**Background**

Schools and hobbyists who build small robots lose much of their time on the running gear. They want a metal tracked robot chassis, ready to drive, on which they mount their own controller, battery, switch, servos and sensors. We are a small workshop with machine tools, welding and assembly benches. Subcontractors nearby cast, mould, print, cut, fold and coat, and catalogue suppliers deliver within days.

**Goals**

- Carry 2 kg, of which up to 0.5 kg may sit at a lower mounting place at the rear.
- Reach at least 0.2 m/s unloaded.
- Fully laden, climb a 20° ramp and turn on the spot.
- Pass over a block 40 mm high and 100 mm wide between the tracks.
- Report each track's travel in steps of 1 mm or finer.
- Keep its frame straight when a track jams and the motor stalls.
- Let the owner tension or replace a track with hand tools.

**Constraints**

- Volume: 300 a year.
- Cost to make: 120 euro at most, motors included.
- Size: at most 250 mm wide, 220 mm long and 100 mm high. Mass: at most 1.25 kg empty.
- Frame at least 12 mm above the floor everywhere.
- Supply: 12 V from the owner's fused controller, whose main switch is the stop. Leads must fit 2.54 mm pin headers.
- Mounting: M3 screws for boards and accessories.
- One standard servo: body 40 × 20 mm, M3 screws 48 to 49.5 mm apart lengthwise and 10 mm apart across.
- One micro servo: body 23 × 12 mm, reaching 18.5 mm below the mounting surface, M2 screws 28 mm apart.
- Two forward lamps, each made for a 10 mm hole.
- Use: dry rooms, hard floors and carpet, handled by pupils.

## Design

**What the tracks must pull**

I allow the full 1.25 kg empty, so 3.25 kg laden, or 31.9 N. A 20° ramp takes 31.9 × sin 20° = 10.9 N, or 5.5 N a track. Turning on the spot scrubs the tracks sideways. With 135 mm on the floor, tracks 184 mm apart and a friction of 0.8, that takes 0.8 × 31.9 × 135 / 4 / 184 = 4.7 N a track. The most the floor can ask is the slipping force, 0.8 × 31.9 / 2 = 12.8 N a track. If the motors can slip the tracks, ordinary driving never stalls them.

**Where the motors go**

The simplest layout drives an end wheel at floor level. With axles 23.3 mm up and an encoder board reaching 13.7 mm below the motor's axis, that leaves under 10 mm of room, and the 40 mm block stops the robot. So I raise the sprockets to 63 mm. The price is a longer track and a wrap of only about 67°, some two and a half teeth.

The motors lie end to end on one axis. Each is 63 mm long. With 6 mm between them and two 3 mm side plates, the frame comes to 138 mm. Add 2.5 mm of air and a 41 mm track on each side, and the chassis is 225 mm wide. Staggered motors would allow a narrower frame, but would put the two sprockets in different places. The width limit doesn't call for that.

**Track first, wheels after**

My own moulded link would let me choose the pitch. If its mould costs 6,000 euro, the first year's 300 chassis carry 20 euro each, a sixth of the cost aim. I buy the acetal track sold for 1:16 model tanks: 44 links of 9.6 mm pitch on steel pins. It then fixes the wheels. Its drive windows stand 19 mm apart and its guide horns run between them, so every wheel and sprocket is two 2 mm discs held 17 mm apart by stock brass posts. A solid wheel would need a wide groove turned for the horns. Discs are only sheet.

Thirteen teeth move the track 13 × 9.6 = 125 mm a turn. At 120 rpm that is 0.25 m/s. The pitch radius is 20 mm, so slipping a laden track takes 12.8 × 0.020 = 0.26 N m. I choose a 22 mm planetary gearmotor, 80:1, rated at 0.39 N m with a peak of 0.78. At rated torque it pulls 19.4 N. Its Hall pair gives at least four counts per motor turn, so 125 / 80 / 4 = 0.4 mm a count.

The sprocket's middle stands 26 mm out from the gearbox face. The 4 mm steel shaft is weakest where its flat begins, 3.5 mm out. At stall it bends there by 50 N × 22.5 mm, about 220 MPa, or 270 with the twist, and C45 yields at about 340. An outboard bearing would relieve the gearbox's bush, but it needs a bracket outside the track. I keep the overhang for now: the bush's load has to be checked against the maker's limit and its wear tested, or the bracket must come in.

Three road wheels a side share the floor run. With two, 98 mm of track between the rims would press on nothing. Each wheel turns on two flanged 6 × 10 × 3 mm ball bearings, because a bare 2 mm disc would cut into its axle. The axles are aluminium stubs. Sprung arms would soften knocks, but they multiply the parts and the cost, so I leave them out.

**The rear arm decides the side plate**

Driving forward, the sprocket hauls on the run that comes up from the rear wheel. With the track jammed, both runs at that wheel carry the full pull, and the axle sees 19.4 × (1 + cos 22°) = 37 N along the floor. The track's middle is 24.5 mm outboard of the plate's middle, so the arm bends sideways by about 915 N mm.

The frame must stay 12 mm up. I let the arm run from 14 to 37 mm, 23 mm deep, less 4.6 mm for the axle's slot. In 2 mm sheet the section modulus would be 18.4 × 2² / 6 = 12.3 mm³, which gives 75 MPa at rated torque and 150 at peak. But stall draws 1.8 A against 0.7 A rated, so a jammed track would bring the arm to about 193 MPa. Payload and twist add perhaps a fifth, and stainless 304 yields at about 215. So the side plates are 3 mm. That gives 18.4 × 3² / 6 = 27.6 mm³, with 33 MPa at rated torque and 85 at stall. Deck, front truss plate, tray and lamp plates stay at 1.5.

Hard aluminium of 3 mm would weigh a third as much, but it softens beside a weld. I save mass on the wheel discs instead: the twelve weigh 0.04 kg in aluminium, against 0.12 in stainless. Thin stainless tabs fuse cleanly with a TIG torch, and the sheet needs no coating. A folded tub would save some welds, yet the leaning front plate and the low tray would still have to be welded in. Flat plates with tabs need no bending, and at 300 a year laser cutting needs no tooling. The parts are tumbled, since pupils handle them.

**Room for the owner's parts**

The standard servo drops through the deck behind the motors. The micro servo sits above the gap between them, where the encoder caps are stepped down to leave 19 mm under the deck's top. The truss plate has an open vee there for the servo's front screw. Slots of 3.2 mm and holes of 3.4 mm take M3 screws. The leaning slot in each side plate lies behind the track's front run, with 2.5 mm of air. A socket head, 3 mm high, would rub there, so that slot takes button heads of 1.65 mm, with the nut inside.

Lamps set in the truss plate would point 25° upward, because it leans. So each lamp has a small upright plate, welded under the deck's front edge, with a 10 mm hole. Its body passes through a window of the truss plate and has 22 mm from the front of its plate to the gearbox.

Each motor brings six cores to a 2.54 mm socket strip. They cross no moving joint, and the owner ties them to the deck's slots.

**Putting it together**

The axles are screwed to the side plates first, while a driver has free access. A jig then holds the plates by their axles, and the tabs are welded. Each motor swings in from below, tilted past the end of the other, so its boss hole is 2.5 mm longer upward. The wheels follow, then hubs, sprocket discs and caps. Last, the track is opened at one pin, wrapped round and closed.

The rear axle slides 4 mm back and 1.5 mm forward. That is worth 5.5 × 1.92 = 10.6 mm of track, more than one link, so once wear has used up the travel, one link can come out.

**Check against the brief**

- Size: met without guards, at 225 mm wide, 198 mm long over tracks and tray, and 90 mm high, within 250, 220 and 100. The guards may add 12 mm a side at most.
- Mass: open until the guards and the pads named below are weighed. The parts add up to 1.15 kg, which leaves these 0.1 kg. With stainless wheel discs it would be 1.22 kg, too near the limit.
- Payload: met. 20 N at mid-deck gives about 30 MPa beside the servo opening, and 5 N on the tray about 35 MPa at its side slots, where 304 yields at 215.
- Speed: met, 0.25 m/s unloaded against 0.2.
- Ramp and turning: met for torque, 5.5 and 4.7 N a track plus rolling losses against 19.4 N. Grip isn't shown: the ramp needs a friction of tan 20° = 0.36, and acetal on smooth surfaces gives some 0.2 to 0.35. So the links need rubber pads, to be tested on hard floors and carpet.
- 40 mm block: met, with about 48 mm under the motors and their leads, and 124 mm between the axle screws' heads.
- Frame clearance: met, 14 mm at the rear arms for the 12 asked.
- Travel steps: met, 0.4 mm or finer, where 1 mm would do.
- Jammed track: met by calculation for a steady stall. The jolt of the spinning rotor, geared 80:1, has to be worked out and then confirmed by jamming a running track. At stall, with the fifth for payload and twist, the rear arm reaches 85 × 1.2 = 102 MPa. Reverse is harder: in 2 mm sheet I estimate 250 MPa locally at the front blend already at peak torque. In 3 mm, at stall and with the same fifth, that gives 250 × 1.2 × 193 / 150 × (2 / 3)² = 172 MPa, against 215 at yield. A leaflet, still to be written, must ask the owner to limit each motor to about 1 A in the controller. At a steady stall the frame doesn't depend on that, but the gearbox does: it gets 1.0 N m, over its peak of 0.78.
- Track service: met, with a hexagon key and a pin punch.
- Supply, leads and M3 mounting: met but for the encoders' supply, with 12 V motors, 2.54 mm socket strips that take 3 A against 1.8 at stall, and 3.4 mm holes. The encoders also need 5 V, which the brief doesn't name: I ask the buyer whether the controllers supply it; if not, a 5 V regulator must be added.
- Servos: met by openings of 41.5 × 21 and 25 × 12.5 mm, once the owner ties the leads clear of them.
- Lamps: met, with 10 mm holes in upright plates that point them straight ahead.
- Dry rooms: met, with stainless sheet and shielded bearings.
- Handling by pupils: met for the tumbled edges, missed for drops and for fingers, since the tracks have no guards. Each track needs a screwed-on guard that keeps fingers out of its sprocket and wheels; its shape, cost and mass, within the 1.25 kg, have to be worked out.
- Cost and volume: not costed. The bought track, untooled sheet parts and unsprung axles serve it; parts, guards and labour for 300 a year must be totalled against 120 euro each before release.

Without suspension, a fall of about 10 cm could bend a wheel rail of 2 mm. The 3 mm rail takes half as much energy again, so it can bend from about 15 cm, and less is enough when laden. Sprung arms would cost more, so I ask the buyer: is a rail bent by a pupil's drop acceptable, or may the chassis cost more?

I haven't put the guards or the pads into the model below. They must be in before I release it.

design.py (build123d, millimetres) builds the pieces and their assembly, and ends with product, the parts list, where each made piece names the folder of its shop programs. Its other words: bodies: what moves as one, the first standing still; joins: how the copies of a body hold; joints: a tree, each at 0 in the pose drawn; couples: gears, screws, belts and cables; rolls: how it runs on the floor; cables: drawn only; order: each copy with the way it comes from, and how far; show: about six seconds of the product at work; along: threaded on before the wire is fixed; carries: the load of its use; yearly: how many are made in a year; spec: the ratings, loads, sizes and flows of such a product; drives: what moves each axis; tools: tool points with their payload; unit: two parts of one bought reducer or screw. Part 1 of 2:

FILE: design.py
"""Tracked robot chassis: a welded stainless frame, two gearmotors, and two link tracks on twin-disc wheels."""
import math

from build123d import *


# ---------------------------------------------------------------- layout: axles along x, front toward -y
WIDTH = 225
FRAME_W = 138
SHEET = 1.5  # deck, truss plate, tray and lamp plates
SIDE_T = 3  # the side plates, whose rear arms carry the tracks' pull, even at stall
DECK_TOP = 90
TAB_PLAY = 0.15  # at each end of a tab
WHEEL_STEP = 67.5
SPROCKET_Y, SPROCKET_Z = -29, 63
M3, M3_CLEAR, M3_TAP_DRILL = 3, 3.4, 2.5
HOLE, SLOT_W = M3_CLEAR, 3.2  # holes and slots for the owner's M3 screws, ISO 273 medium and fine
FRAME_OUT = FRAME_W / 2
FRAME_IN = FRAME_OUT - SIDE_T
DECK_UNDER = DECK_TOP - SHEET

# ---------------------------------------------------------------- track link: x across, y from hinge to hinge, z outward
LINKS, PITCH, TRACK_W = 44, 9.6, 41  # the pitch of the taut track, from pin to pin
KNUCKLE_R = 1.8
HINGE_GAP = 0.25
KNUCKLE_PLAY = 0.2
TIGHT_KNUCKLES = ((-2.3, 2.3), (7.1, 11.9), (16.5, 19.2))  # from x to x, mirrored; they grip the pin
FREE_BORE = 1.7
WEB = 1.4
GROUSER_H, GROUSER_BASE, GROUSER_TOP, GROUSER_RAMP = 3.2, 2.8, 2.2, 1.8
GROOVES = ((2.7, -15), (7.3, -15), (11.7, 35))  # x, slant
GROOVE_W, GROOVE_DEEP, DIMPLE_D = 0.5, 0.3, 1.2
RIBS, RIB_W, RIB_H, RIB_RISE, RIB_RUN = (2.9, 7.5, 11.5, 15.9), 0.8, 1.3, 2.7, 4.2
WINDOW_W = 3.2
LAND_EDGE = 0.5  # between the windows the knuckles are flat inside: on these lands the wheels run
WINDOW_L = PITCH - 2 * KNUCKLE_R
FLAP_TAPER, FLAP_RIM = 0.4, 0.6
EJECTOR_X, EJECTOR_D, EJECTOR_DEEP = 15, 3, 0.15  # round marks on the inner face
HORN_H, HORN_BASE, HORN_TIP = 5.4, (2.4, 4.4), (1.1, 2)
HORN_PLAY = 0.2  # from its foot to the inside of a disc
PIN_D, PIN_HEAD_D, PIN_HEAD_H = 1.5, 2.5, 0.6
HINGE_PLAY = (FREE_BORE - PIN_D) / 2  # by which each hinge opens under pull
LINK_L = PITCH - HINGE_PLAY  # from a link's bore to its pin
TRACK_X = (WIDTH - TRACK_W) / 2
TRACK_START = 7.2  # from where the track meets the sprocket to its first pin

# ---------------------------------------------------------------- wheels and sprockets
DISC_T = 2
POST_L, POST_AF, POST_CIRCLE, POSTS = 17, 5, 18, 3
POST_HOLE, SPOKE_EDGE = 3.2, 8
WHEEL_D, WHEEL_RIM_IN, WHEEL_CORNER = 37, 30, 1.8
TEETH, TOOTH_TIP_D, TOOTH_TIP_W, TOOTH_ROOT_W = 13, 44, 3, 4.4
SPROCKET_RIM_IN, SPROCKET_CORNER = 29, 1.2
RIM_HOLE_D, RIM_HOLE_CIRCLE = 2, 31
WHEEL_TURNS = (35, 10, 65)
WHEEL_SINK = 0.2  # of a rim that stands over a window, on two lands
WHEEL_Z = GROUSER_H + KNUCKLE_R + WHEEL_D / 2 - WHEEL_SINK
WHEEL_YS = (-WHEEL_STEP, 0, WHEEL_STEP)
WINDOW_X = (POST_L + DISC_T) / 2
WHEEL_W = POST_L + 2 * DISC_T
WHEEL_IN = TRACK_X - WHEEL_W / 2
PITCH_R = PITCH / 2 / math.sin(math.pi / TEETH)
ROOT_R = math.hypot(PITCH_R * math.cos(math.pi / TEETH) - KNUCKLE_R, WINDOW_L / 2)  # the lands lie on it
WRAP_R = math.hypot(math.sqrt(WHEEL_D**2 - WINDOW_L**2) / 2 + KNUCKLE_R, PITCH / 2)  # of the pins round a wheel

# Flanged ball bearing MF106ZZ
BEARING_BORE, BEARING_D, BEARING_W, FLANGE_D, FLANGE_T = 6, 10, 3, 11.2, 0.6
INNER_RING_D, SHIELD_BORE, SHIELD_D, SHIELD_DEEP, RING_EDGE = 7.6, 7.8, 9, 0.2, 0.15
BEARING_SEAT = 9.99  # the low limit of 10 K7; any tighter would take up so small a bearing's play

AXLE_D = 11
JOURNAL_D = 5.98  # the inner rings stand still and slide on it
PILOT_D, PILOT_AF, PILOT_L = 5.6, 4.4, 2.6  # its flats hold the axle while the screws are tightened
KEY_PLAY = 0.2  # of a round with flats in its cut hole
TAKE_UP, LET_OUT = 4, 1.5  # the rear axle slides back and forward; together that is 10.6 of track, more than a link
LAND_D, LAND_L = 7.5, 0.5  # bears on an inner ring only
CLAMP_GAP = 0.5  # the hub ends short of its cap
END_FLOAT = 0.3  # of a wheel on its journal; the cap seats on the axle's end, so that no screw loads the balls
THREAD_L, DRILLED_L = 8.5, 10.5
EDGE = 0.3
CAP_D, CAP_TOP_D, CAP_H, CAP_RIM, CAP_FLOOR, CAP_BORE = 11, 7, 5, 0.8, 2.3, 5.8
AXLE_SHOULDER = WHEEL_IN - FLANGE_T - FRAME_OUT
BEARING_SPAN = WHEEL_W + 2 * FLANGE_T  # both flanges are pressed home on their discs
AXLE_END = AXLE_SHOULDER + BEARING_SPAN + END_FLOAT

HUB_D, HUB_X, SET_SCREW_AT = 11, 71, 4.5
HUB_BORE, HUB_BORE_L, HUB_DRILL, HUB_DRILL_L = 4, 9, 3.8, 9.7  # for a 4 mm D shaft
SHANK_D, SHANK_AF = 6.5, 5  # carries the outer disc, which the cap clamps on the barrel's end
BARREL_D, BARREL_AF = 9, 7.5  # carries the inner disc; both pairs of flats lie alike, which keeps the teeth in line
COLLAR_L = WHEEL_IN - HUB_X - CLAMP_GAP
HUB_SHOULDER = WHEEL_IN - HUB_X + DISC_T + POST_L
HUB_END = HUB_SHOULDER + DISC_T - CLAMP_GAP

# Screws: ISO 4762 M3x8, ISO 7380 M3x6, ISO 4026 M3x4; washers ISO 7089 M3 and ISO 7093 M3
# All take medium thread lock: axle screws at 1.2 N m, set screws at 0.6, the others at 0.8.
SCREW_L, HEAD_D, HEAD_H, KEY_AF = 8, 5.5, 3, 2.5
BUTTON_L, BUTTON_D, BUTTON_H, BUTTON_KEY = 6, 5.7, 1.65, 2
SET_SCREW_L, SET_SCREW_KEY = 4, 1.5
WASHER_D, WASHER_BORE, WASHER_T = 7, 3.2, 0.5
WIDE_WASHER_D, WIDE_WASHER_T = 9, 0.8  # bridges the rear axle's slot

# ---------------------------------------------------------------- gearmotor: z is its axis, 0 at the mounting face, y up
MOTOR_D, CAN_D = 22, 21
FACE_L, GEARBOX_L, ADAPTER_L, CAN_L = 3, 15.5, 2, 31.5
RATIO = 80
BOSS_D, BOSS_H, BOSS_HOLE, MOTOR_HOLES, MOTOR_THREAD_L = 7, 1.5, 7.2, 17, 4.5
BOSS_ROOM = 2.5  # above the boss, for the shaft of a motor that goes in tilted
SHAFT_D, SHAFT_L, SHAFT_FLAT, SHAFT_FLAT_L = 3.98, 12.5, 3.5, 9
GEAR_ROOM_D, CARRIER_L = 18, 5
CAN_WALL, CAN_END, ARMATURE_D, ARMATURE_L, ROTOR_SHAFT_D = 2.5, 2, 15.4, 20, 2
COMMUTATOR_D, MAGNET_D, MAGNET_L, MAGNET_GAP = 6, 14, 3, 2
ENCODER_D, ENCODER_L, ENCODER_WALL, MOTOR_L = 25, 21, 1.5, 63
ENCODER_STEP_L, ENCODER_STEP_Y = 4, 8  # the cap's end is stepped down behind the magnet, which leaves 19 under the deck's top for a micro servo
BOARD_L, BOARD_W, BOARD_T, BOARD_FROM = 13, 28, 1.2, 1
HALL_SIZE, HALL_X = (4, 5, 1.5), 3
SOCKET_SIZE, SOCKET_PITCH = (4, 3, 9), 1.25
CAPACITOR_SIZE = (3.5, 5.5, 6.5)
LUG_SIZE, LUG_SCREW_D, LUG_SCREW_H = (6, 7, 6), 4.6, 1.5
WAYS, PLUG_PITCH, PLUG_L, PLUG_KEY, CONTACT_W, CONTACT_L = 6, 2.54, 14, 0.6, 0.8, 6  # socket strip for a 2.54 mm pin header
LEAD_D = 1.1
GEARBOX_END = FACE_L + GEARBOX_L
CAN_START = GEARBOX_END + ADAPTER_L
CAN_STOP = CAN_START + CAN_L
BOARD_TOP = -ENCODER_D / 2
BOARD_MID = BOARD_FROM + BOARD_L / 2
MAGNET_AT = CAN_STOP + MAGNET_GAP

# Leads, from each board to its plug: (place, direction, the way in which the cores lie side by side)
LEAD_WAYS = {
    -1: (((-10, -49, 59), (0, 0, 1), (1, 0, 0)), ((-9, -48, 71), (1, 0, 2), (1, -1, -0.5)), ((1, -47, 77.5), (1, 0, 0), (0, -1, 0)),
         ((20, -47, 69), (2, 0, -1), (0, -1, 0)), ((38, -45, 61), (2, 1, -1.5), (0.5, -1, 0)), ((49, -30, 50.5), (0, 1, 0), (1, 0, 0)),
         ((52, -10, 50.5), (0, 1, 0), (1, 0, 0)), ((54, 3, 62), (0, 0, 1), (1, 0, 0)), ((54, -9, 74.5), (0, -1, 0), (1, 0, 0))),
    1: (((10.5, -9, 59), (0, 0, 1), (1, 0, 0)), ((10.5, -15, 73), (0, -1, 1.5), (1, 0, 0)), ((8, -28, 78), (-1, -1.5, 0), (1.5, -1, 0)),
        ((-4, -33, 78), (-1, 0, 0), (0, -1, 0)), ((-26, -31, 77), (-1, 0, 0), (0, -1, 0))),
}
PLUG_Z = SPROCKET_Z + (MOTOR_D + PLUG_PITCH) / 2  # until it is used, each plug lies on the other motor's gearbox
PLUG_PLACES = {-1: ((54, SPROCKET_Y + PLUG_L / 2, PLUG_Z), (0, -1, 0), (1, 0, 0)), 1: ((-46, SPROCKET_Y, PLUG_Z), (-1, 0, 0), (0, -1, 0))}
BLUE_ARCH = 3.5

# ---------------------------------------------------------------- deck, in plan
DECK_FRONT, DECK_REAR = -61.5, 71
DECK_TABS, DECK_TAB_L = (-30, 10, 50), 10
DECK_CORNER = ((57, DECK_FRONT), (62, -58.5), (FRAME_OUT, -48.5))
NOSE = ((3, -67.5), (4.5, -65.5), (4.5, -64), (7, DECK_FRONT))
NOSE_HOLE_Y, TAIL_HOLE_Y, TAIL_R, TAIL_FOOT = -63.5, 73.5, 5.3, 7
DECK_LUG_X, DECK_LUG = 34.5, ((10, DECK_REAR), (7.5, 73.5), (7.5, 76.5), (5, 79))
BOARD_HOLE_X, BOARD_HOLE_YS = 55.5, (-55, -39, 6, 41)
INNER_HOLES = ((-21, -39), (21, -39), (-21, 6))
DECK_BORES = ((DECK_LUG_X, 71.5, 6), (57, 62.5, 6), (42, 58, 8))  # x, y, d, mirrored
DECK_SLOTS = ((29.5, -55, 41, 0), (59, -16, 28, 90), (59, 24.5, 17, 90), (27.5, 32.5, 20, 90))  # x, y, length, angle, mirrored
DECK_SHORT_SLOTS = ((-12, 48.5, 6.5, -20), (52.5, 48.5, 6.5, 25), (-12, -40, 6.5, -5), (52.8, -40, 6.5, 15))
DECK_WINDOWS = ((-38, -16.5, 20, 43, 4), (36, -9.5, 20, 52, 5), (-43, 29, 13.5, 26, 3), (44.5, 31, 13, 14, 3), (19.5, 56, 11.5, 20, 3))  # x, y, w, l, chamfer
SERVO_Y, SERVO_W, SERVO_L, SERVO_SCREWS, SERVO_SPAN = 6.5, 21, 41.5, 10, 53  # standard servo, 40 x 20, with M3 screws 48 to 49.5 by 10 apart
MICRO_Y, MICRO_W, MICRO_L, MICRO_SPAN, MICRO_NOTCH = -36.5, 12.5, 25, 32, 3  # micro servo, 23 x 12, with M2 screws 28 apart

# ---------------------------------------------------------------- truss plate: x across, y up its slope from the centre hole
LEAN = 25
TRUSS_Y, TRUSS_Z = -56.5, 72.5
TRUSS_CORNER, TRUSS_WAIST, TRUSS_POINT = -17, -15, -19.5
TRUSS_TOP = (DECK_UNDER - TRUSS_Z) / math.cos(math.radians(LEAN))  # the deck's front lies on it
TRUSS_TAB = (-8, 11.5)
TRUSS_KNEE_X = 40
TRUSS_HOLES = ((0, 0), (10, 0), (0, -15.5), (48.5, -11.5), (TRUSS_KNEE_X, 12.7))  # mirrored
TRUSS_LOW_WINDOW = ((2, -2.2, 2), (32.3, -8.6, 1), (32.3, -12.3, 1), (5, -15.3, 0.5), (2, -8.5, 3))  # x, y, corner radius
TRUSS_SIDE_WINDOW = ((10.5, 0, 1.3), (TRUSS_KNEE_X, -6, 0), (48, -8.5, 0), (59.5, -9.7, 3.5), (59.5, 10, 3))
TRUSS_TOP_WINDOW = ((1.5, 2.7, 2), (34.5, 9.3, 1), (34.5, 12, 1), (9.7, 12, 2))
TRUSS_VEE = ((0, 4.7, 1), (6.6, 12, 2), (6.6, TRUSS_TOP, 0))  # open at the top, for the micro servo's case, front screw and nut

# ---------------------------------------------------------------- lamp plates, upright under the deck's front edge
LAMP_X, LAMP_Z, LAMP_HOLE = 49, 73, 10  # a lamp's body passes through the truss plate's side window
LAMP_PLATE_W, LAMP_PLATE_FOOT, LAMP_PLATE_R, LAMP_TAB_L = 16, 7.5, 3, 8  # the foot reaches so far below the lamp's middle

# ---------------------------------------------------------------- tray, in plan
TRAY_UNDER, TRAY_FRONT, TRAY_REAR = 57.5, 72, 106.5
TRAY_CLIP = (45.5, 96)
TRAY_TAB = (74, 83)
TRAY_SLOT_YS, TRAY_SLOT_L = (78, 84, 93.5, 99.5), 42
TRAY_SIDE_SLOT = (27.5, 89, 24)
TRAY_WINDOW = (48, 84, 26, 13.5, 3.5)
TRAY_BORE = (42.5, 99.5, 6)

# ---------------------------------------------------------------- side plate: x of the sketch is y of the chassis, y is z
RAIL_R, LOBE_R = 6.3, 4.2
EAR_LOBES = ((78, 84), (85.5, 68))
SPARE_AXLE = (-64, 34)
EAR = ((DECK_REAR, DECK_UNDER, 0), (74, 86.5, 0), (82, 81.5, 0), (85, 78.5, 1), (85, TRAY_UNDER, 0),
       (71, TRAY_UNDER, 1), (62.7, 71, 1), (62.7, 76, 1), (59.5, 79, 1), (47.5, 79, 2))
RAIL_BOTTOM = WHEEL_Z - RAIL_R
ARM_END, ARM_TOP, ARM_BOTTOM = 80, 37, 14  # the rear arm keeps its section past the axle's slot
REAR_ARM = ((4.5, 55.5, 5), (52, ARM_TOP, 20), (ARM_END, ARM_TOP, 12), (ARM_END, ARM_BOTTOM, 9), (62, ARM_BOTTOM, 8), (56, RAIL_BOTTOM, 8))
PROW = ((-70, 28.5, 0), (-65, 34.5, 0), (-61, 34, 0), (-54, 48.5, 4))
LOBE_BLEND = 3  # from the spare axle's lobe into the prow, which carries the track's pull in reverse
SIDE_WINDOWS = (
    ((-10, 59.5, 1.5), (37, 80, 1.3), (-7, 80, 1), (-10, 77, 1)),
    ((67, 73, 0.8), (79.5, 68.5, 0.8), (79.5, 79, 0.8)),
    ((-41, 76, 1), (-20, 76, 1), (-23, 80, 1), (-38, 80, 1)),
    ((-54, 24.5, 2), (-41, 24.5, 2), (-36, 29, 2), (-32, 44.5, 2.5), (-43.5, 44.5, 4)),
    ((-29.5, 24.5, 1.5), (-9, 24.5, 4), (-9, 46, 2), (-17, 46, 2), (-27, 33, 2)),
    ((15, 27, 5), (31, 27, 3), (31, 34, 3), (15, 40, 4)),
    ((38, 26.5, 2), (54, 26.5, 1), (38, 32.5, 2)),
)
SIDE_SLOTS = ((49.5, 83.5, 26.5, 0), (-50.5, 69, 18.5, 90 - LEAN))
SIDE_HOLES = ((-12, 83.5), (-32, 22), (-48.5, 50.5), SPARE_AXLE, *EAR_LOBES)

UP = (Align.CENTER, Align.CENTER, Align.MIN)
DOWN = (Align.CENTER, Align.CENTER, Align.MAX)


def mirrored(points):
    """The points, and those off the middle once more on the other side."""
    return [*points, *((-p[0], *p[1:]) for p in reversed(points) if p[0])]


def rounded(corners):
    """A polygon from (x, y, corner radius)."""
    with BuildSketch(mode=Mode.PRIVATE) as shape:
        Polygon(*(c[:2] for c in corners), align=None)
        for x, y, radius in corners:
            if radius:
                fillet(shape.vertices().sort_by_distance((x, y, 0))[0], radius)
    face = shape.sketch_local.face()
    return face if face.normal_at().Z > 0 else -face


def clipped(x, y, w, l, clip):
    """A window with chamfered corners."""
    with BuildSketch(mode=Mode.PRIVATE) as shape:
        with Locations((x, y)):
            Rectangle(w, l)
        chamfer(shape.vertices(), clip)
    return shape.sketch_local.face()


def keyed_hole(d, across, travel=0):
    """The hole for a round with two flats that face along x; the round may slide so far along y."""
    with BuildSketch(mode=Mode.PRIVATE) as shape:
        if travel:
            SlotCenterToCenter(travel, d + KEY_PLAY, rotation=90)
        else:
            Circle((d + KEY_PLAY) / 2)
        Rectangle(across + KEY_PLAY, 2 * d + travel, mode=Mode.INTERSECT)
    return shape.sketch_local.face()


def on_slope(up, behind=0):
    """(y, z) of a place on the truss plate's front face, or so far behind it."""
    s, c = math.sin(math.radians(LEAN)), math.cos(math.radians(LEAN))
    return TRUSS_Y + up * s + behind * c, TRUSS_Z + up * c - behind * s


def drill_point(d):
    return d / 2 / math.tan(math.radians(59))


def tapped(face, way):
    """Half section (r, z) of a blind M3 hole in the end at z = face, from its point to its mouth."""
    r = M3_TAP_DRILL / 2
    return [(0, face + way * (DRILLED_L + drill_point(M3_TAP_DRILL))), (r, face + way * DRILLED_L), (r, face + way * THREAD_L),
            (M3 / 2, face + way * THREAD_L), (M3 / 2, face + way * EDGE), (M3 / 2 + EDGE, face)]


# ================================================================ frame
def make_deck():
    with BuildPart() as deck:
        with BuildSketch():
            Polygon(*mirrored([*NOSE, *DECK_CORNER, (FRAME_OUT, DECK_REAR)]), align=None)
            with Locations((DECK_LUG_X, 0), (-DECK_LUG_X, 0)):
                Polygon(*mirrored(DECK_LUG), align=None)
            with Locations((0, TAIL_HOLE_Y)):
                Circle(TAIL_R)
            Polygon(*mirrored([(TAIL_FOOT, DECK_REAR), (TAIL_R - 0.2, TAIL_HOLE_Y + 1)]), align=None)
            with Locations([(side * FRAME_OUT, y) for side in (1, -1) for y in DECK_TABS]):
                Rectangle(2 * SIDE_T, DECK_TAB_L + 2 * TAB_PLAY, mode=Mode.SUBTRACT)
            with Locations(mirrored([(LAMP_X, DECK_FRONT)])):
                Rectangle(LAMP_TAB_L + 2 * TAB_PLAY, 2 * SHEET, mode=Mode.SUBTRACT)
            with Locations((0, NOSE_HOLE_Y), (0, TAIL_HOLE_Y), *INNER_HOLES, *mirrored([(BOARD_HOLE_X, y) for y in BOARD_HOLE_YS])):
                Circle(HOLE / 2, mode=Mode.SUBTRACT)
            for x, y, d in mirrored(DECK_BORES):
                with Locations((x, y)):
                    Circle(d / 2, mode=Mode.SUBTRACT)
            for x, y, length, angle in (*mirrored(DECK_SLOTS), *DECK_SHORT_SLOTS):
                with Locations((x, y)):
                    SlotOverall(length, SLOT_W, rotation=angle, mode=Mode.SUBTRACT)
            for window in DECK_WINDOWS:
                add(clipped(*window), mode=Mode.SUBTRACT)
            with Locations((0, SERVO_Y)):
                Rectangle(SERVO_W, SERVO_L, mode=Mode.SUBTRACT)
                with GridLocations(SERVO_SCREWS, 0, 2, 1):
                    SlotOverall(SERVO_SPAN, SLOT_W, rotation=90, mode=Mode.SUBTRACT)
            with Locations((0, MICRO_Y)):
                Rectangle(MICRO_W, MICRO_L, mode=Mode.SUBTRACT)
                SlotOverall(MICRO_SPAN, MICRO_NOTCH, rotation=90, mode=Mode.SUBTRACT)
        extrude(amount=SHEET)
    return deck.part


def make_side_plate():
    pilot_hole, pilot_slot = (keyed_hole(PILOT_D, PILOT_AF, travel) for travel in (0, TAKE_UP + LET_OUT))
    with BuildPart() as plate:
        with BuildSketch() as outline:
            add(rounded([(*on_slope(TRUSS_TOP), 0), *EAR, *REAR_ARM, (-WHEEL_STEP, RAIL_BOTTOM, 0), *PROW, (*on_slope(TRUSS_CORNER), 0)]))
            with Locations((-WHEEL_STEP, WHEEL_Z)):
                Circle(RAIL_R)
            with Locations(SPARE_AXLE, *EAR_LOBES):
                Circle(LOBE_R)
            fillet(outline.vertices().sort_by_distance((*SPARE_AXLE, 0))[:2], LOBE_BLEND)
            with Locations([(y, DECK_UNDER) for y in DECK_TABS]):
                Rectangle(DECK_TAB_L, 2 * SHEET)
            with Locations(on_slope(sum(TRUSS_TAB) / 2)):
                Rectangle(TRUSS_TAB[1] - TRUSS_TAB[0] + 2 * TAB_PLAY, 2 * SHEET, rotation=90 - LEAN, mode=Mode.SUBTRACT)
            with Locations((sum(TRAY_TAB) / 2, TRAY_UNDER)):
                Rectangle(TRAY_TAB[1] - TRAY_TAB[0] + 2 * TAB_PLAY, 2 * SHEET, mode=Mode.SUBTRACT)
            for window in SIDE_WINDOWS:
                add(rounded(window), mode=Mode.SUBTRACT)
            for y, z, length, angle in SIDE_SLOTS:
                with Locations((y, z)):
                    SlotOverall(length, SLOT_W, rotation=angle, mode=Mode.SUBTRACT)
            with Locations(*SIDE_HOLES):
                Circle(HOLE / 2, mode=Mode.SUBTRACT)
            with Locations([(y, WHEEL_Z) for y in WHEEL_YS[:-1]]):
                add(pilot_hole, rotation=90, mode=Mode.SUBTRACT)
            with Locations((WHEEL_STEP + (TAKE_UP - LET_OUT) / 2, WHEEL_Z)):
                add(pilot_slot, rotation=90, mode=Mode.SUBTRACT)
            with Locations((SPROCKET_Y, SPROCKET_Z)):
                with Locations((0, BOSS_ROOM / 2)):
                    SlotCenterToCenter(BOSS_ROOM, BOSS_HOLE, rotation=90, mode=Mode.SUBTRACT)
                with GridLocations(MOTOR_HOLES, 0, 2, 1):
                    Circle(M3_CLEAR / 2, mode=Mode.SUBTRACT)
        extrude(amount=SIDE_T)
    return plate.part


def make_truss_plate():
    low, high = TRUSS_TAB
    with BuildPart() as truss:
        with BuildSketch():
            Polygon(*mirrored([(0, TRUSS_POINT), (TRUSS_KNEE_X, TRUSS_WAIST + 0.5), (FRAME_IN, TRUSS_CORNER), (FRAME_IN, low), (FRAME_OUT, low),
                               (FRAME_OUT, high), (FRAME_IN, high), (FRAME_IN, TRUSS_TOP)]), align=None)
            for window in (TRUSS_LOW_WINDOW, TRUSS_SIDE_WINDOW, TRUSS_TOP_WINDOW):
                for side in (1, -1):
                    add(rounded([(side * x, y, r) for x, y, r in window]), mode=Mode.SUBTRACT)
            add(rounded(mirrored(TRUSS_VEE)), mode=Mode.SUBTRACT)
            with Locations(mirrored(TRUSS_HOLES)):
                Circle(HOLE / 2, mode=Mode.SUBTRACT)
        extrude(amount=SHEET)
    return truss.part


def make_lamp_plate():
    """The lamp's hole is at the origin; the tab at the top fits the notch in the deck's front edge."""
    top = DECK_UNDER - LAMP_Z
    with BuildPart() as plate:
        with BuildSketch() as outline:
            with Locations((0, top)):
                Rectangle(LAMP_PLATE_W, top + LAMP_PLATE_FOOT, align=(Align.CENTER, Align.MAX))
            fillet(outline.vertices().group_by(Axis.Y)[0], LAMP_PLATE_R)
            with Locations((0, top)):
                Rectangle(LAMP_TAB_L, 2 * SHEET)
            Circle(LAMP_HOLE / 2, mode=Mode.SUBTRACT)
        extrude(amount=SHEET)
    return plate.part


def make_tray():
    front, rear = TRAY_TAB
    with BuildPart() as tray:
        with BuildSketch():
            Polygon(*mirrored([(FRAME_IN, TRAY_FRONT), (FRAME_IN, front), (FRAME_OUT, front), (FRAME_OUT, rear), (FRAME_IN, rear),
                               (FRAME_IN, TRAY_CLIP[1]), (TRAY_CLIP[0], TRAY_REAR)]), align=None)
            with Locations([(0, y) for y in TRAY_SLOT_YS]):
                SlotOverall(TRAY_SLOT_L, SLOT_W, mode=Mode.SUBTRACT)
            with Locations(mirrored([TRAY_SIDE_SLOT[:2]])):
                SlotOverall(TRAY_SIDE_SLOT[2], SLOT_W, rotation=90, mode=Mode.SUBTRACT)
            for window in mirrored([TRAY_WINDOW]):
                add(clipped(*window), mode=Mode.SUBTRACT)
            with Locations(mirrored([TRAY_BORE[:2]])):
                Circle(TRAY_BORE[2] / 2, mode=Mode.SUBTRACT)
        extrude(amount=SHEET)
    return tray.part


# ================================================================ running gear
def disc_window(rim, corner):
    """One of the three windows of a disc: a segment of the rim's bore, opposite the post at +x."""
    with BuildSketch(mode=Mode.PRIVATE) as window:
        Circle(rim / 2)
        with Locations((-SPOKE_EDGE, 0)):
            Rectangle(rim, rim, align=(Align.MAX, Align.CENTER), mode=Mode.INTERSECT)
        fillet(window.vertices(), corner)
    return window.sketch_local.face()


def make_wheel_disc():
    window = disc_window(WHEEL_RIM_IN, WHEEL_CORNER)
    with BuildPart() as disc:
        with BuildSketch():
            Circle(WHEEL_D / 2)
            with PolarLocations(0, POSTS):
                add(window, mode=Mode.SUBTRACT)
            with PolarLocations(POST_CIRCLE / 2, POSTS):
                Circle(POST_HOLE / 2, mode=Mode.SUBTRACT)
            Circle(BEARING_SEAT / 2, mode=Mode.SUBTRACT)  # seat of the MF106ZZ bearing
        extrude(amount=DISC_T)
    return disc.part


def sprocket_disc(centre_hole):
    foot = math.sqrt(ROOT_R**2 - (TOOTH_ROOT_W / 2) ** 2)
    window = disc_window(SPROCKET_RIM_IN, SPROCKET_CORNER)
    with BuildPart() as disc:
        with BuildSketch():
            Circle(ROOT_R)
            with PolarLocations(0, TEETH):
                Polygon((foot, -TOOTH_ROOT_W / 2), (TOOTH_TIP_D / 2, -TOOTH_TIP_W / 2), (TOOTH_TIP_D / 2, TOOTH_TIP_W / 2), (foot, TOOTH_ROOT_W / 2), align=None)
            with PolarLocations(0, POSTS):
                add(window, mode=Mode.SUBTRACT)
            with PolarLocations(POST_CIRCLE / 2, POSTS):
                Circle(POST_HOLE / 2, mode=Mode.SUBTRACT)
            with PolarLocations(RIM_HOLE_CIRCLE / 2, POSTS):
                Circle(RIM_HOLE_D / 2, mode=Mode.SUBTRACT)
            add(centre_hole, mode=Mode.SUBTRACT)
        extrude(amount=DISC_T)
    return disc.part


def make_outer_sprocket_disc():
    """Driven by the flats on the hub's shank."""
    return sprocket_disc(keyed_hole(SHANK_D, SHANK_AF))


def make_inner_sprocket_disc():
    """Driven by the flats on the hub's barrel. On the hub, the posts meet the outer disc's holes only with the teeth in line."""
    return sprocket_disc(keyed_hole(BARREL_D, BARREL_AF))


def make_axle():
    """z = 0 is the foot, which stands on the wheel rail; the pilot's flats face along y."""
    pilot, foot, land, journal = PILOT_D / 2, AXLE_D / 2, LAND_D / 2, JOURNAL_D / 2
    top = AXLE_SHOULDER - LAND_L
    with BuildPart() as axle:
        with BuildSketch(Plane.XZ):
            Polygon(*tapped(-PILOT_L, 1), (pilot - EDGE, -PILOT_L), (pilot, EDGE - PILOT_L), (pilot, 0), (foot - EDGE, 0), (foot, EDGE),
                    (foot, top - EDGE), (foot - EDGE, top), (land, top), (land, AXLE_SHOULDER), (journal, AXLE_SHOULDER),
                    (journal, AXLE_END - EDGE), (journal - EDGE, AXLE_END), *reversed(tapped(AXLE_END, -1)), align=None)
        revolve(axis=Axis.Z)
        with GridLocations(0, PILOT_AF + PILOT_D, 1, 2):
            Box(PILOT_D, PILOT_D, PILOT_L, align=DOWN, mode=Mode.SUBTRACT)
    return axle.part


def make_cone_cap():
    with BuildPart() as cap:
        with BuildSketch(Plane.XZ):
            Polygon((M3_CLEAR / 2, 0), (LAND_D / 2, 0), (LAND_D / 2, LAND_L), (CAP_D / 2, LAND_L), (CAP_D / 2, LAND_L + CAP_RIM), (CAP_TOP_D / 2, CAP_H),
                    (CAP_BORE / 2, CAP_H), (CAP_BORE / 2, CAP_FLOOR), (M3_CLEAR / 2, CAP_FLOOR), align=None)
        revolve(axis=Axis.Z)
    return cap.part


def make_drive_hub():
    """z = 0 is the end toward the motor; the set screw lies along +x."""
    bore, body, barrel, shank = HUB_BORE / 2, HUB_D / 2, BARREL_D / 2, SHANK_D / 2
    with BuildPart() as hub:
        with BuildSketch(Plane.XZ):
            Polygon((0, HUB_DRILL_L + drill_point(HUB_DRILL)), (HUB_DRILL / 2, HUB_DRILL_L), (HUB_DRILL / 2, HUB_BORE_L), (bore, HUB_BORE_L),
                    (bore, EDGE), (bore + EDGE, 0), (body - EDGE, 0), (body, EDGE),
                    (body, COLLAR_L - EDGE), (body - EDGE, COLLAR_L), (barrel, COLLAR_L),
                    (barrel, HUB_SHOULDER - EDGE), (barrel - EDGE, HUB_SHOULDER), (shank, HUB_SHOULDER), (shank, HUB_END - EDGE), (shank - EDGE, HUB_END),
                    *reversed(tapped(HUB_END, -1)), align=None)
        revolve(axis=Axis.Z)
        for across, start in ((BARREL_AF, COLLAR_L), (SHANK_AF, HUB_SHOULDER)):  # flats that drive the inner and the outer disc
            with Locations([(side * (across + HUB_D) / 2, 0, start) for side in (1, -1)]):
                Box(HUB_D, HUB_D, HUB_END - start, align=UP, mode=Mode.SUBTRACT)
        with BuildSketch(Plane.YZ):
            with Locations((0, SET_SCREW_AT)):
                Circle(M3 / 2)
        extrude(amount=HUB_D, mode=Mode.SUBTRACT)
    return hub.part


# ================================================================ track
def knuckle_spans():
    """(from x, to x) across the link of the tight knuckles, and of the free ones between them."""
    tight = sorted({*TIGHT_KNUCKLES, *((-b, -a) for a, b in TIGHT_KNUCKLES)})
    return tight, [(a[1] + KNUCKLE_PLAY, b[0] - KNUCKLE_PLAY) for a, b in zip(tight, tight[1:])]


def track_link():
    """One link with its pin. The free hinge is the x axis, under the grouser; the pin lies at y = LINK_L."""
    tight, free = knuckle_spans()
    room, tread = KNUCKLE_R + HINGE_GAP, free[-1][1]
    near, far = room, LINK_L - room
    with BuildPart() as link:
        # grouser, with ramped ends and a zigzag of grooves
        with BuildSketch(Plane.YZ):
            Polygon(*mirrored([(GROUSER_BASE / 2, 0), (GROUSER_TOP / 2, GROUSER_H)]), align=None)
        extrude(amount=tread, both=True)
        with BuildSketch(Plane.XZ):
            for side in (1, -1):
                add(rounded([(side * tread, KNUCKLE_R + GROOVE_DEEP, 0), (side * tread, GROUSER_H, 0), (side * (tread - GROUSER_RAMP), GROUSER_H, 0)]))
        extrude(amount=GROUSER_BASE, both=True, mode=Mode.SUBTRACT)
        with BuildSketch(Plane.XY.offset(GROUSER_H)):
            for x, slant in GROOVES:
                for side in (1, -1):
                    with Locations((side * x, 0)):
                        Rectangle(GROOVE_W, 2 * GROUSER_BASE, rotation=-side * slant)
            Circle(DIMPLE_D / 2)
        extrude(amount=-GROOVE_DEEP, mode=Mode.SUBTRACT)
        # web with its end flaps and drive windows
        with BuildSketch():
            Polygon(*mirrored([(tread, 0), (tread, near + FLAP_TAPER), (TRACK_W / 2, near), (TRACK_W / 2, far), (tread, far)]), align=None)
            for a, b in tight:
                with Locations(((a + b) / 2, far)):
                    Rectangle(b - a, room, align=(Align.CENTER, Align.MIN))
            with Locations(mirrored([(WINDOW_X, LINK_L / 2)])):
                Rectangle(WINDOW_W, LINK_L, mode=Mode.SUBTRACT)
        extrude(amount=-WEB)
        # ribs that run down from the grouser, and the lip that closes the pockets
        for (x,) in mirrored([(x,) for x in RIBS]):
            end = LINK_L if any(a < x < b for a, b in tight) else far
            with BuildSketch(Plane.YZ.offset(x - RIB_W / 2)):
                Polygon((0, 0), (end, 0), (end, RIB_H), (RIB_RUN, RIB_H), (GROUSER_TOP / 2, RIB_RISE), (0, RIB_RISE), align=None)
            extrude(amount=RIB_W)
        for a, b in free:
            with Locations(((a + b) / 2, far - RIB_W / 2, 0)):
                Box(b - a, RIB_W, RIB_H, align=UP)
        # rims along the flaps, and the ejectors' marks
        with BuildSketch():
            for side in (1, -1):
                for root, tip in ((near + FLAP_TAPER, near), (far - FLAP_RIM, far - FLAP_RIM)):
                    add(rounded([(side * tread, root, 0), (side * TRACK_W / 2, tip, 0), (side * TRACK_W / 2, tip + FLAP_RIM, 0), (side * tread, root + FLAP_RIM, 0)]))
        extrude(amount=RIB_H / 2)
        with Locations(mirrored([(EJECTOR_X, LINK_L / 2, -WEB)])):
            Cylinder(EJECTOR_D / 2, EJECTOR_DEEP, align=UP, mode=Mode.SUBTRACT)
        # knuckles, and room under the grouser for those of the next link
        for spans, y in ((free, 0), (tight, LINK_L)):
            for a, b in spans:
                with Locations(((a + b) / 2, y, 0)):
                    Cylinder(KNUCKLE_R, b - a, rotation=(0, 90, 0))
        for (_, a), (b, _) in zip(free, free[1:]):
            with BuildSketch(Plane.YZ.offset(a)):
                Circle(room)
                Rectangle(2 * room, room, align=(Align.CENTER, Align.MAX))
            extrude(amount=b - a, mode=Mode.SUBTRACT)
        # lands, which reach into the next link's windows
        for side in (1, -1):
            with BuildSketch(Plane.YZ.offset(side * WINDOW_X)):
                add(rounded([(LINK_L - KNUCKLE_R, 0, 0), (LINK_L - KNUCKLE_R, -KNUCKLE_R, 0), (LINK_L + KNUCKLE_R, -KNUCKLE_R, LAND_EDGE), (LINK_L + KNUCKLE_R, 0, 0)]))
            extrude(amount=WINDOW_W / 2 - KNUCKLE_PLAY, both=True)
        # guide horns, which run between the discs
        for side in (1, -1):
            x = side * (POST_L / 2 - HORN_PLAY - HORN_BASE[0] / 2)
            for z, size in ((-WEB, HORN_BASE), (-WEB - HORN_H, HORN_TIP)):
                with BuildSketch(Plane.XY.offset(z)):
                    with Locations((x, LINK_L / 2)):
                        Rectangle(*size)
            loft()
        # bore of the free hinge, and the headed pin
        Cylinder(FREE_BORE / 2, TRACK_W, rotation=(0, 90, 0), mode=Mode.SUBTRACT)
        with Locations(Plane.YZ.offset(tight[-1][1]) * Pos(LINK_L, 0)):
            Cylinder(PIN_D / 2, 2 * tight[-1][1] + EDGE, align=DOWN)
            Cylinder(PIN_HEAD_D / 2, PIN_HEAD_H, align=UP)
    return link.part


def track_path(sag):
    """The line of the pins as (y, z): down the front run, back along the floor, and up the rear run, which sags."""
    rounds = [(SPROCKET_Y, SPROCKET_Z, PITCH_R), (-WHEEL_STEP, WHEEL_Z, WRAP_R), (WHEEL_STEP, WHEEL_Z, WRAP_R)]
    leaves = [math.atan2(b[1] - a[1], b[0] - a[0]) - math.acos((a[2] - b[2]) / math.dist(a[:2], b[:2])) for a, b in zip(rounds, rounds[1:] + rounds[:1])]
    path, steps = [], 200
    for k, (y, z, r) in enumerate(rounds):
        turn = (leaves[k] - leaves[k - 1]) % math.tau
        path += [(y + r * math.cos(a), max(z + r * math.sin(a), GROUSER_H)) for a in (leaves[k - 1] + turn * i / steps for i in range(steps + 1))]
    (y0, z0), (y1, z1) = path[-1], path[0]
    return path + [(y0 + (y1 - y0) * t, z0 + (z1 - z0) * t - sag * math.sin(math.pi * t) ** 2) for t in (i / steps for i in range(1, steps))]


def track_pins():
    """The pins of one track, a pitch apart. The rear run sags until the loop closes."""
    def walk(sag):
        path = track_path(sag) * 2
        pins, k, step = [path[0]], 0, TRACK_START
        while len(pins) < LINKS + 2:
            while math.dist(path[k + 1], pins[-1]) < step:
                k += 1
            a, b = (Vector(p) - Vector(pins[-1]) for p in path[k:k + 2])
            way = (b - a).normalized()
            hit = a + way * (math.sqrt(a.dot(way) ** 2 + step**2 - a.length**2) - a.dot(way))
            pins.append((pins[-1][0] + hit.X, pins[-1][1] + hit.Y))
            step = PITCH
        return pins[1:]

    low, high = 0, PITCH
    for _ in range(20):
        pins = walk(sag := (low + high) / 2)
        low, high = (sag, high) if pins[-1][0] < pins[0][0] else (low, sag)
    return pins[:-1]


PINS = track_pins()


def make_track():
    """The closed loop, pulled taut. Each link has its free hinge ahead, where the next link's pin bears on the front of the bore."""
    link = Pos(0, HINGE_PLAY, 0) * track_link()
    return Compound([Pos(0, *a) * Rot(math.degrees(math.atan2(b[1] - a[1], b[0] - a[0])), 0, 0) * link for b, a in zip(PINS, PINS[1:] + PINS[:1])])


# ================================================================ bought parts
def make_post():
    with BuildPart() as post:
        with BuildSketch():
            RegularPolygon(POST_AF / 2, 6, major_radius=False, rotation=30)
            Circle(M3 / 2, mode=Mode.SUBTRACT)
        extrude(amount=POST_L)
    return post.part


def make_bearing_inner_ring():
    with BuildPart() as ring:
        Cylinder(INNER_RING_D / 2, BEARING_W, align=UP)
        Cylinder(BEARING_BORE / 2, BEARING_W, align=UP, mode=Mode.SUBTRACT)
        chamfer(ring.edges().filter_by(GeomType.CIRCLE).group_by(SortBy.RADIUS)[0], RING_EDGE)
    return ring.part


def make_bearing_outer_ring():
    """The flange lies on z = 0."""
    with BuildPart() as ring:
        Cylinder(BEARING_D / 2, BEARING_W, align=UP)
        chamfer(ring.edges().sort_by(Axis.Z)[-1], EDGE)
        Cylinder(FLANGE_D / 2, FLANGE_T, align=UP)
        Cylinder(SHIELD_BORE / 2, BEARING_W, align=UP, mode=Mode.SUBTRACT)
        with Locations((0, 0, 0), (0, 0, BEARING_W)):
            Cylinder(SHIELD_D / 2, 2 * SHIELD_DEEP, mode=Mode.SUBTRACT)
    return ring.part


def make_socket_screw():
    with BuildPart() as screw:
        Cylinder(HEAD_D / 2, HEAD_H, align=UP)
        Cylinder(M3 / 2, SCREW_L, align=DOWN)
        chamfer([screw.edges().sort_by(Axis.Z)[k] for k in (0, -1)], EDGE)
        with BuildSketch(Plane.XY.offset(HEAD_H)):
            RegularPolygon(KEY_AF / 2, 6, major_radius=False)
        extrude(amount=-0.55 * HEAD_H, mode=Mode.SUBTRACT)
    return screw.part


def make_button_screw():
    with BuildPart() as screw:
        Cylinder(BUTTON_D / 2, BUTTON_H, align=UP)
        fillet(screw.edges().sort_by(Axis.Z)[-1], 0.85 * BUTTON_H)
        Cylinder(M3 / 2, BUTTON_L, align=DOWN)
        with BuildSketch(Plane.XY.offset(BUTTON_H)):
            RegularPolygon(BUTTON_KEY / 2, 6, major_radius=False)
        extrude(amount=-0.65 * BUTTON_H, mode=Mode.SUBTRACT)
    return screw.part


def make_set_screw():
    with BuildPart() as screw:
        Cylinder(M3 / 2, SET_SCREW_L, align=DOWN)
        chamfer(screw.edges().sort_by(Axis.Z)[0], EDGE)
        with BuildSketch():
            RegularPolygon(SET_SCREW_KEY / 2, 6, major_radius=False)
        extrude(amount=-SET_SCREW_KEY, mode=Mode.SUBTRACT)
    return screw.part


def flat_washer(diameter, thickness):
    with BuildPart() as washer:
        Cylinder(diameter / 2, thickness, align=UP)
        Cylinder(WASHER_BORE / 2, thickness, align=UP, mode=Mode.SUBTRACT)
    return washer.part


def make_washer():
    return flat_washer(WASHER_D, WASHER_T)


def make_wide_washer():
    return flat_washer(WIDE_WASHER_D, WIDE_WASHER_T)


def make_gearbox_face():
    """Front plate with the centring boss and the output bush."""
    with BuildPart() as face:
        Cylinder(MOTOR_D / 2, FACE_L, align=DOWN)
        Cylinder(GEAR_ROOM_D / 2, CARRIER_L, align=DOWN)
        Cylinder(BOSS_D / 2, BOSS_H, align=UP)
        chamfer(face.edges().sort_by(Axis.Z)[-1], EDGE)
        with GridLocations(MOTOR_HOLES, 0, 2, 1):
            Cylinder(M3 / 2, MOTOR_THREAD_L, align=DOWN, mode=Mode.SUBTRACT)
        Hole(SHAFT_D / 2 + 0.02)
    return face.part


def make_gearbox_ring():
    """The ring gear, which is the gearbox's black sleeve."""
    with BuildPart() as ring:
        with Locations((0, 0, -FACE_L)):
            Cylinder(MOTOR_D / 2, GEARBOX_L, align=DOWN)
        Cylinder(GEAR_ROOM_D / 2, GEARBOX_END, align=DOWN, mode=Mode.SUBTRACT)
        with GridLocations(MOTOR_HOLES, 0, 2, 1):
            Cylinder(M3 / 2, MOTOR_THREAD_L, align=DOWN, mode=Mode.SUBTRACT)
    return ring.part


def make_output_shaft():
    with BuildPart() as shaft:
        with Locations((0, 0, SHAFT_L)):
            Cylinder(SHAFT_D / 2, SHAFT_L + CARRIER_L + EDGE, align=DOWN)
        chamfer(shaft.edges().sort_by(Axis.Z)[-1], EDGE)
        with Locations((SHAFT_FLAT, 0, SHAFT_L)):
            Box(SHAFT_D, SHAFT_D, SHAFT_FLAT_L, align=DOWN, mode=Mode.SUBTRACT)
        with Locations((0, 0, -CARRIER_L - 0.1)):
            Cylinder(GEAR_ROOM_D / 2 - EDGE, GEARBOX_END - CARRIER_L - EDGE, align=DOWN)
        with Locations((0, 0, -GEARBOX_END)):
            Cylinder(ROTOR_SHAFT_D / 2 + EDGE, CARRIER_L, align=UP, mode=Mode.SUBTRACT)
    return shaft.part


def make_motor_can():
    """Adapter ring, can and magnets."""
    with BuildPart() as can:
        with Locations((0, 0, -GEARBOX_END)):
            Cylinder(MOTOR_D / 2, ADAPTER_L, align=DOWN)
            Cylinder(CAN_D / 2, ADAPTER_L + CAN_L, align=DOWN)
            Cylinder(ROTOR_SHAFT_D / 2 + 0.02, ADAPTER_L + CAN_L, align=DOWN, mode=Mode.SUBTRACT)
        with Locations((0, 0, -CAN_START - CAN_END)):
            Cylinder(CAN_D / 2 - CAN_WALL, CAN_L - 2 * CAN_END, align=DOWN, mode=Mode.SUBTRACT)
    return can.part


def make_rotor():
    """Sun pinion, armature, commutator and the encoder's magnet ring on one shaft"""
    nose, armature = GEARBOX_END - CARRIER_L + 1, CAN_START + CAN_END + 0.1
    with BuildPart() as rotor:
        for d, start, length in ((ROTOR_SHAFT_D, nose, MAGNET_AT - nose), (COMMUTATOR_D, armature, CAN_L - 2 * CAN_END - 0.2),
                                 (ARMATURE_D, armature + 1, ARMATURE_L), (MAGNET_D, MAGNET_AT, MAGNET_L)):
            with Locations((0, 0, -start)):
                Cylinder(d / 2, length, align=DOWN)
    return rotor.part


def make_encoder_cap():
    """A cup that is clamped on the can by a lug at -x, with a seat for the board below."""
    mouth = MOTOR_L - ENCODER_L
    with BuildPart() as cap:
        with Locations((0, 0, -mouth)):
            Cylinder(ENCODER_D / 2, ENCODER_L, align=DOWN)
        with Locations((0, BOARD_TOP, BOARD_FROM - MOTOR_L)):
            Box(ENCODER_D / 1.5, ENCODER_D / 4, BOARD_L, align=(Align.CENTER, Align.MIN, Align.MIN))
        with Locations((-ENCODER_D / 2, -LUG_SIZE[1], -mouth)):
            Box(*LUG_SIZE, align=DOWN)
        with Locations((0, 0, -mouth)):
            Cylinder(CAN_D / 2, ENCODER_L - ENCODER_STEP_L - ENCODER_WALL, align=DOWN, mode=Mode.SUBTRACT)
        with Locations((0, ENCODER_STEP_Y, -MOTOR_L)):
            Box(ENCODER_D, ENCODER_D, ENCODER_STEP_L, align=(Align.CENTER, Align.MIN, Align.MIN), mode=Mode.SUBTRACT)
        with Locations((0, BOARD_TOP, -MAGNET_AT)):
            Box(2 * HALL_X + HALL_SIZE[0] + 1, ENCODER_D / 2, MAGNET_L, align=(Align.CENTER, Align.MIN, Align.MAX), mode=Mode.SUBTRACT)
    return cap.part


def make_clamp_screw():
    with BuildPart() as head:
        with BuildSketch(Plane.XZ.offset(1.5 * LUG_SIZE[1])):
            with Locations((-ENCODER_D / 2, ENCODER_L - MOTOR_L - LUG_SIZE[2] / 2)):
                Circle(LUG_SCREW_D / 2)
        extrude(amount=LUG_SCREW_H)
        fillet(head.edges().sort_by(Axis.Y)[0], 1)
    return head.part


def make_encoder_board():
    with BuildPart() as board:
        with Locations((0, BOARD_TOP, BOARD_FROM - MOTOR_L)):
            Box(BOARD_W, BOARD_T, BOARD_L, align=(Align.CENTER, Align.MAX, Align.MIN))
    return board.part


def make_hall_sensors():
    """The quadrature pair, under the magnet ring."""
    with BuildPart() as sensors:
        with Locations(mirrored([(HALL_X, BOARD_TOP, -MAGNET_AT - MAGNET_L / 2)])):
            Box(*HALL_SIZE, align=(Align.CENTER, Align.MIN, Align.CENTER))
    return sensors.part


def make_capacitor():
    """Across the motor's terminals, against brush noise."""
    with BuildPart() as capacitor:
        with Locations((-BOARD_W / 2, BOARD_TOP, BOARD_FROM - MOTOR_L + EDGE)):
            Box(*CAPACITOR_SIZE, align=Align.MIN)
    return capacitor.part


def make_board_socket():
    with BuildPart() as socket:
        with Locations((BOARD_W / 2, BOARD_TOP, BOARD_MID - MOTOR_L)):
            Box(*SOCKET_SIZE, align=(Align.MAX, Align.MIN, Align.CENTER))
    return socket.part


def make_lead_plug():
    """The leads come in at z = 0."""
    with BuildPart() as plug:
        with BuildSketch():
            Rectangle(WAYS * PLUG_PITCH, PLUG_PITCH)
            with Locations((2 * PLUG_PITCH, PLUG_PITCH / 2)):
                Rectangle(2 * PLUG_KEY, 2 * PLUG_KEY)
        extrude(amount=PLUG_L)
        with Locations((0, 0, PLUG_L)), GridLocations(PLUG_PITCH, 0, WAYS, 1):
            Box(CONTACT_W, CONTACT_W, CONTACT_L, align=DOWN, mode=Mode.SUBTRACT)
    return plug.part


# ================================================================ places
SIDES = {"left": -1, "right": 1}  # as seen from the front
STATIONS = ("front", "middle", "rear")


def outward(side, x, y, z, turn=0):
    """On an axle of that side, with z pointing outward and y up, turned about the chassis's x."""
    return Pos(side * x, y, z) * Rot(turn, 0, 0) * Location(Plane((0, 0, 0), (0, side, 0), (side, 0, 0)))


def sprocket_at(side, x=WHEEL_IN):
    """Turned so that a tooth stands amid the first two pins of the track."""
    (y0, z0), (y1, z1) = PINS[:2]
    tooth = math.degrees(math.atan2((z0 + z1) / 2 - SPROCKET_Z, (y0 + y1) / 2 - SPROCKET_Y))
    return outward(side, x, SPROCKET_Y, SPROCKET_Z, tooth - 90 + side * 90)

WHEELS = [outward(side, WHEEL_IN, y, WHEEL_Z, turn) for side in SIDES.values() for y, turn in zip(WHEEL_YS, WHEEL_TURNS)]
AXLES = [outward(side, FRAME_OUT, y, WHEEL_Z) for side in SIDES.values() for y in WHEEL_YS]
SPROCKETS = [sprocket_at(side) for side in SIDES.values()]
HUBS = [sprocket_at(side, HUB_X) for side in SIDES.values()]
MOTORS = [outward(side, FRAME_IN, SPROCKET_Y, SPROCKET_Z) for side in SIDES.values()]
FLIP = Rot(180, 0, 0)
DISC_PAIR = (Pos(0, 0, 0), Pos(0, 0, DISC_T + POST_L))
BEARING_PAIR = (Pos(0, 0, -FLANGE_T), Pos(0, 0, BEARING_SPAN - FLANGE_T) * FLIP)
AXLE_WASHERS = (WASHER_T, WASHER_T, WIDE_WASHER_T) * len(SIDES)
CAP_SEATS = [at * Pos(0, 0, AXLE_END) for at in AXLES] + [at * Pos(0, 0, WHEEL_W) for at in SPROCKETS]
POST_RING = [Rot(0, 0, 360 * k / POSTS) * Pos(POST_CIRCLE / 2, 0, 0) for k in range(POSTS)]

if __name__ == "__main__":
    deck, side_plate, truss_plate, tray, lamp_plate = make_deck(), make_side_plate(), make_truss_plate(), make_tray(), make_lamp_plate()
    wheel_disc, inner_disc, outer_disc, track = make_wheel_disc(), make_inner_sprocket_disc(), make_outer_sprocket_disc(), make_track()
    axle, cap, hub = make_axle(), make_cone_cap(), make_drive_hub()
    post, inner_ring, outer_ring = make_post(), make_bearing_inner_ring(), make_bearing_outer_ring()
    screw, button_screw, set_screw, washer, wide_washer = make_socket_screw(), make_button_screw(), make_set_screw(), make_washer(), make_wide_washer()
    gearbox_face, gearbox_ring, shaft, can, rotor = make_gearbox_face(), make_gearbox_ring(), make_output_shaft(), make_motor_can(), make_rotor()
    encoder_cap, clamp_screw, board, hall = make_encoder_cap(), make_clamp_screw(), make_encoder_board(), make_hall_sensors()
    capacitor, socket, plug = make_capacitor(), make_board_socket(), make_lead_plug()
    assembly = Compound(children=[
        Pos(0, 0, DECK_UNDER) * deck,  # Deck-1
        *[Location(Plane.YZ.offset(x)) * side_plate for x in (-FRAME_OUT, FRAME_IN)],  # Side plate
        Pos(0, *on_slope(0, SHEET)) * Rot(90 - LEAN, 0, 0) * truss_plate,  # Truss plate-1
        Pos(0, 0, TRAY_UNDER) * tray,  # Tray-1
        *[Pos(side * LAMP_X, DECK_FRONT + SHEET, LAMP_Z) * Rot(90, 0, 0) * lamp_plate for side in SIDES.values()],  # Lamp plate
        *[at * gearbox_face for at in MOTORS],  # Gearbox face
        *[at * gearbox_ring for at in MOTORS],  # Gearbox ring
        *[at * can for at in MOTORS],  # Motor can
        *[at * rotor for at in MOTORS],  # Motor rotor
        *[sprocket_at(side, FRAME_IN) * shaft for side in SIDES.values()],  # Output shaft
        *[at * encoder_cap for at in MOTORS],  # Encoder cap
        *[at * clamp_screw for at in MOTORS],  # Encoder clamp
        *[at * board for at in MOTORS],  # Encoder board
        *[at * hall for at in MOTORS],  # Hall sensors
        *[at * capacitor for at in MOTORS],  # Motor capacitor
        *[at * socket for at in MOTORS],  # Encoder socket
        *[at * Pos(way * MOTOR_HOLES / 2, 0, SIDE_T) * button_screw for at in MOTORS for way in (-1, 1)],  # Motor screw, thread lock
        *[at * axle for at in AXLES],  # Axle
        *[at * Pos(0, 0, -SIDE_T) * FLIP * washer for at, t in zip(AXLES, AXLE_WASHERS) if t == WASHER_T],  # Washer
        *[at * Pos(0, 0, -SIDE_T) * FLIP * wide_washer for at, t in zip(AXLES, AXLE_WASHERS) if t == WIDE_WASHER_T],  # Wide washer
        *[at * Pos(0, 0, -SIDE_T - t) * FLIP * screw for at, t in zip(AXLES, AXLE_WASHERS)],  # Axle screw, thread lock
        *[at * end * wheel_disc for at in WHEELS for end in DISC_PAIR],  # Wheel disc
        *[at * end * inner_ring for at in WHEELS for end in BEARING_PAIR],  # Bearing inner ring
        *[at * end * outer_ring for at in WHEELS for end in BEARING_PAIR],  # Bearing outer ring
        *[at * hub for at in HUBS],  # Drive hub
        *[at * Pos(SHAFT_FLAT - SHAFT_D / 2 + SET_SCREW_L, 0, SET_SCREW_AT) * Rot(0, 90, 0) * set_screw for at in HUBS],  # Set screw, thread lock
        *[at * DISC_PAIR[0] * inner_disc for at in SPROCKETS],  # Inner sprocket disc
        *[at * DISC_PAIR[1] * outer_disc for at in SPROCKETS],  # Outer sprocket disc
        *[at * hole * Pos(0, 0, DISC_T) * post for at in WHEELS + SPROCKETS for hole in POST_RING],  # Post
        *[at * hole * end * screw for at in WHEELS + SPROCKETS for end in (FLIP, Pos(0, 0, WHEEL_W)) for hole in POST_RING],  # Disc screw, thread lock
        *[at * cap for at in CAP_SEATS],  # Cone cap
        *[at * Pos(0, 0, CAP_FLOOR) * screw for at in CAP_SEATS],  # Cap screw, thread lock
        *[Pos(side * TRACK_X, 0, 0) * track for side in SIDES.values()],  # Track
        *[Location(Plane(at, across, way)) * plug for at, way, across in PLUG_PLACES.values()],  # Lead plug
    ])

STAINLESS = {"material": "stainless steel 304", "finish": "stainless steel"}
GEARMOTOR = f"planetary gear motor 22 mm with Hall encoder, gearbox {RATIO}:1, 12 V, 120 rpm, 0.39 N m"
BEARING = "flanged ball bearing MF106ZZ 6 x 10 x 3"
MOTOR_PIECES = ("Gearbox face", "Gearbox ring", "Output shaft", "Motor can", "Motor rotor",
                "Encoder cap", "Encoder clamp", "Encoder board", "Hall sensors", "Motor capacitor", "Encoder socket")
PAYLOAD, TRAY_LOAD = 2, 0.5  # kg in all, and the most of it that the tray takes
MOTOR_SWING = 29  # a motor goes in tilted, past the end of the other
AXLE_SCREW, DISC_SCREW, CAP_SCREW, SET_SCREW, MOTOR_SCREW = (f"{use} screw, thread lock" for use in ("Axle", "Disc", "Cap", "Set", "Motor"))
M3X8 = {"bought": "ISO4762 M3x8", "finish": "blackened steel"}


def m3(start, end):
    return {"male": False, "d": M3, "pitch": 0.5, "from": start, "to": end}


def copies(name, k, each=1):
    """The names of the k-th set of so many copies."""
    return [f"{name}-{k * each + i + 1}" for i in range(each)]


def wheel_copies(k):
    return [*copies("Wheel disc", k, 2), *copies("Bearing outer ring", k, 2), *copies("Post", k, POSTS), *copies(DISC_SCREW, k, 2 * POSTS)]


def sprocket_discs(k):
    return [*copies("Inner sprocket disc", k), *copies("Outer sprocket disc", k)]


def sprocket_copies(k):
    n = len(WHEELS) + k
    return [*copies("Output shaft", k), *copies("Drive hub", k), *copies(SET_SCREW, k), *sprocket_discs(k), *copies("Post", n, POSTS),
            *copies(DISC_SCREW, n, 2 * POSTS), *copies("Cone cap", n), *copies(CAP_SCREW, n)]


def put(names, way, travel=20):
    return {"put": names, "from": way, "travel": travel}


def plate_steps(k, side):
    """A side plate gets its axles while a driver can still reach their screws; a gauge sets the rear one to the measured length of its track.
    The welding jig then holds the plate by these axles."""
    out, back = [side, 0, 0], [-side, 0, 0]
    return [{"group": f"side {k + 1}", "steps": [{"put": copies("Side plate", k)}, put(copies("Axle", k, 3), out),
                                                 put(copies("Washer", k, 2) + copies("Wide washer", k), back), put(copies(AXLE_SCREW, k, 3), back)]},
            put([f"@side {k + 1}"], out)]
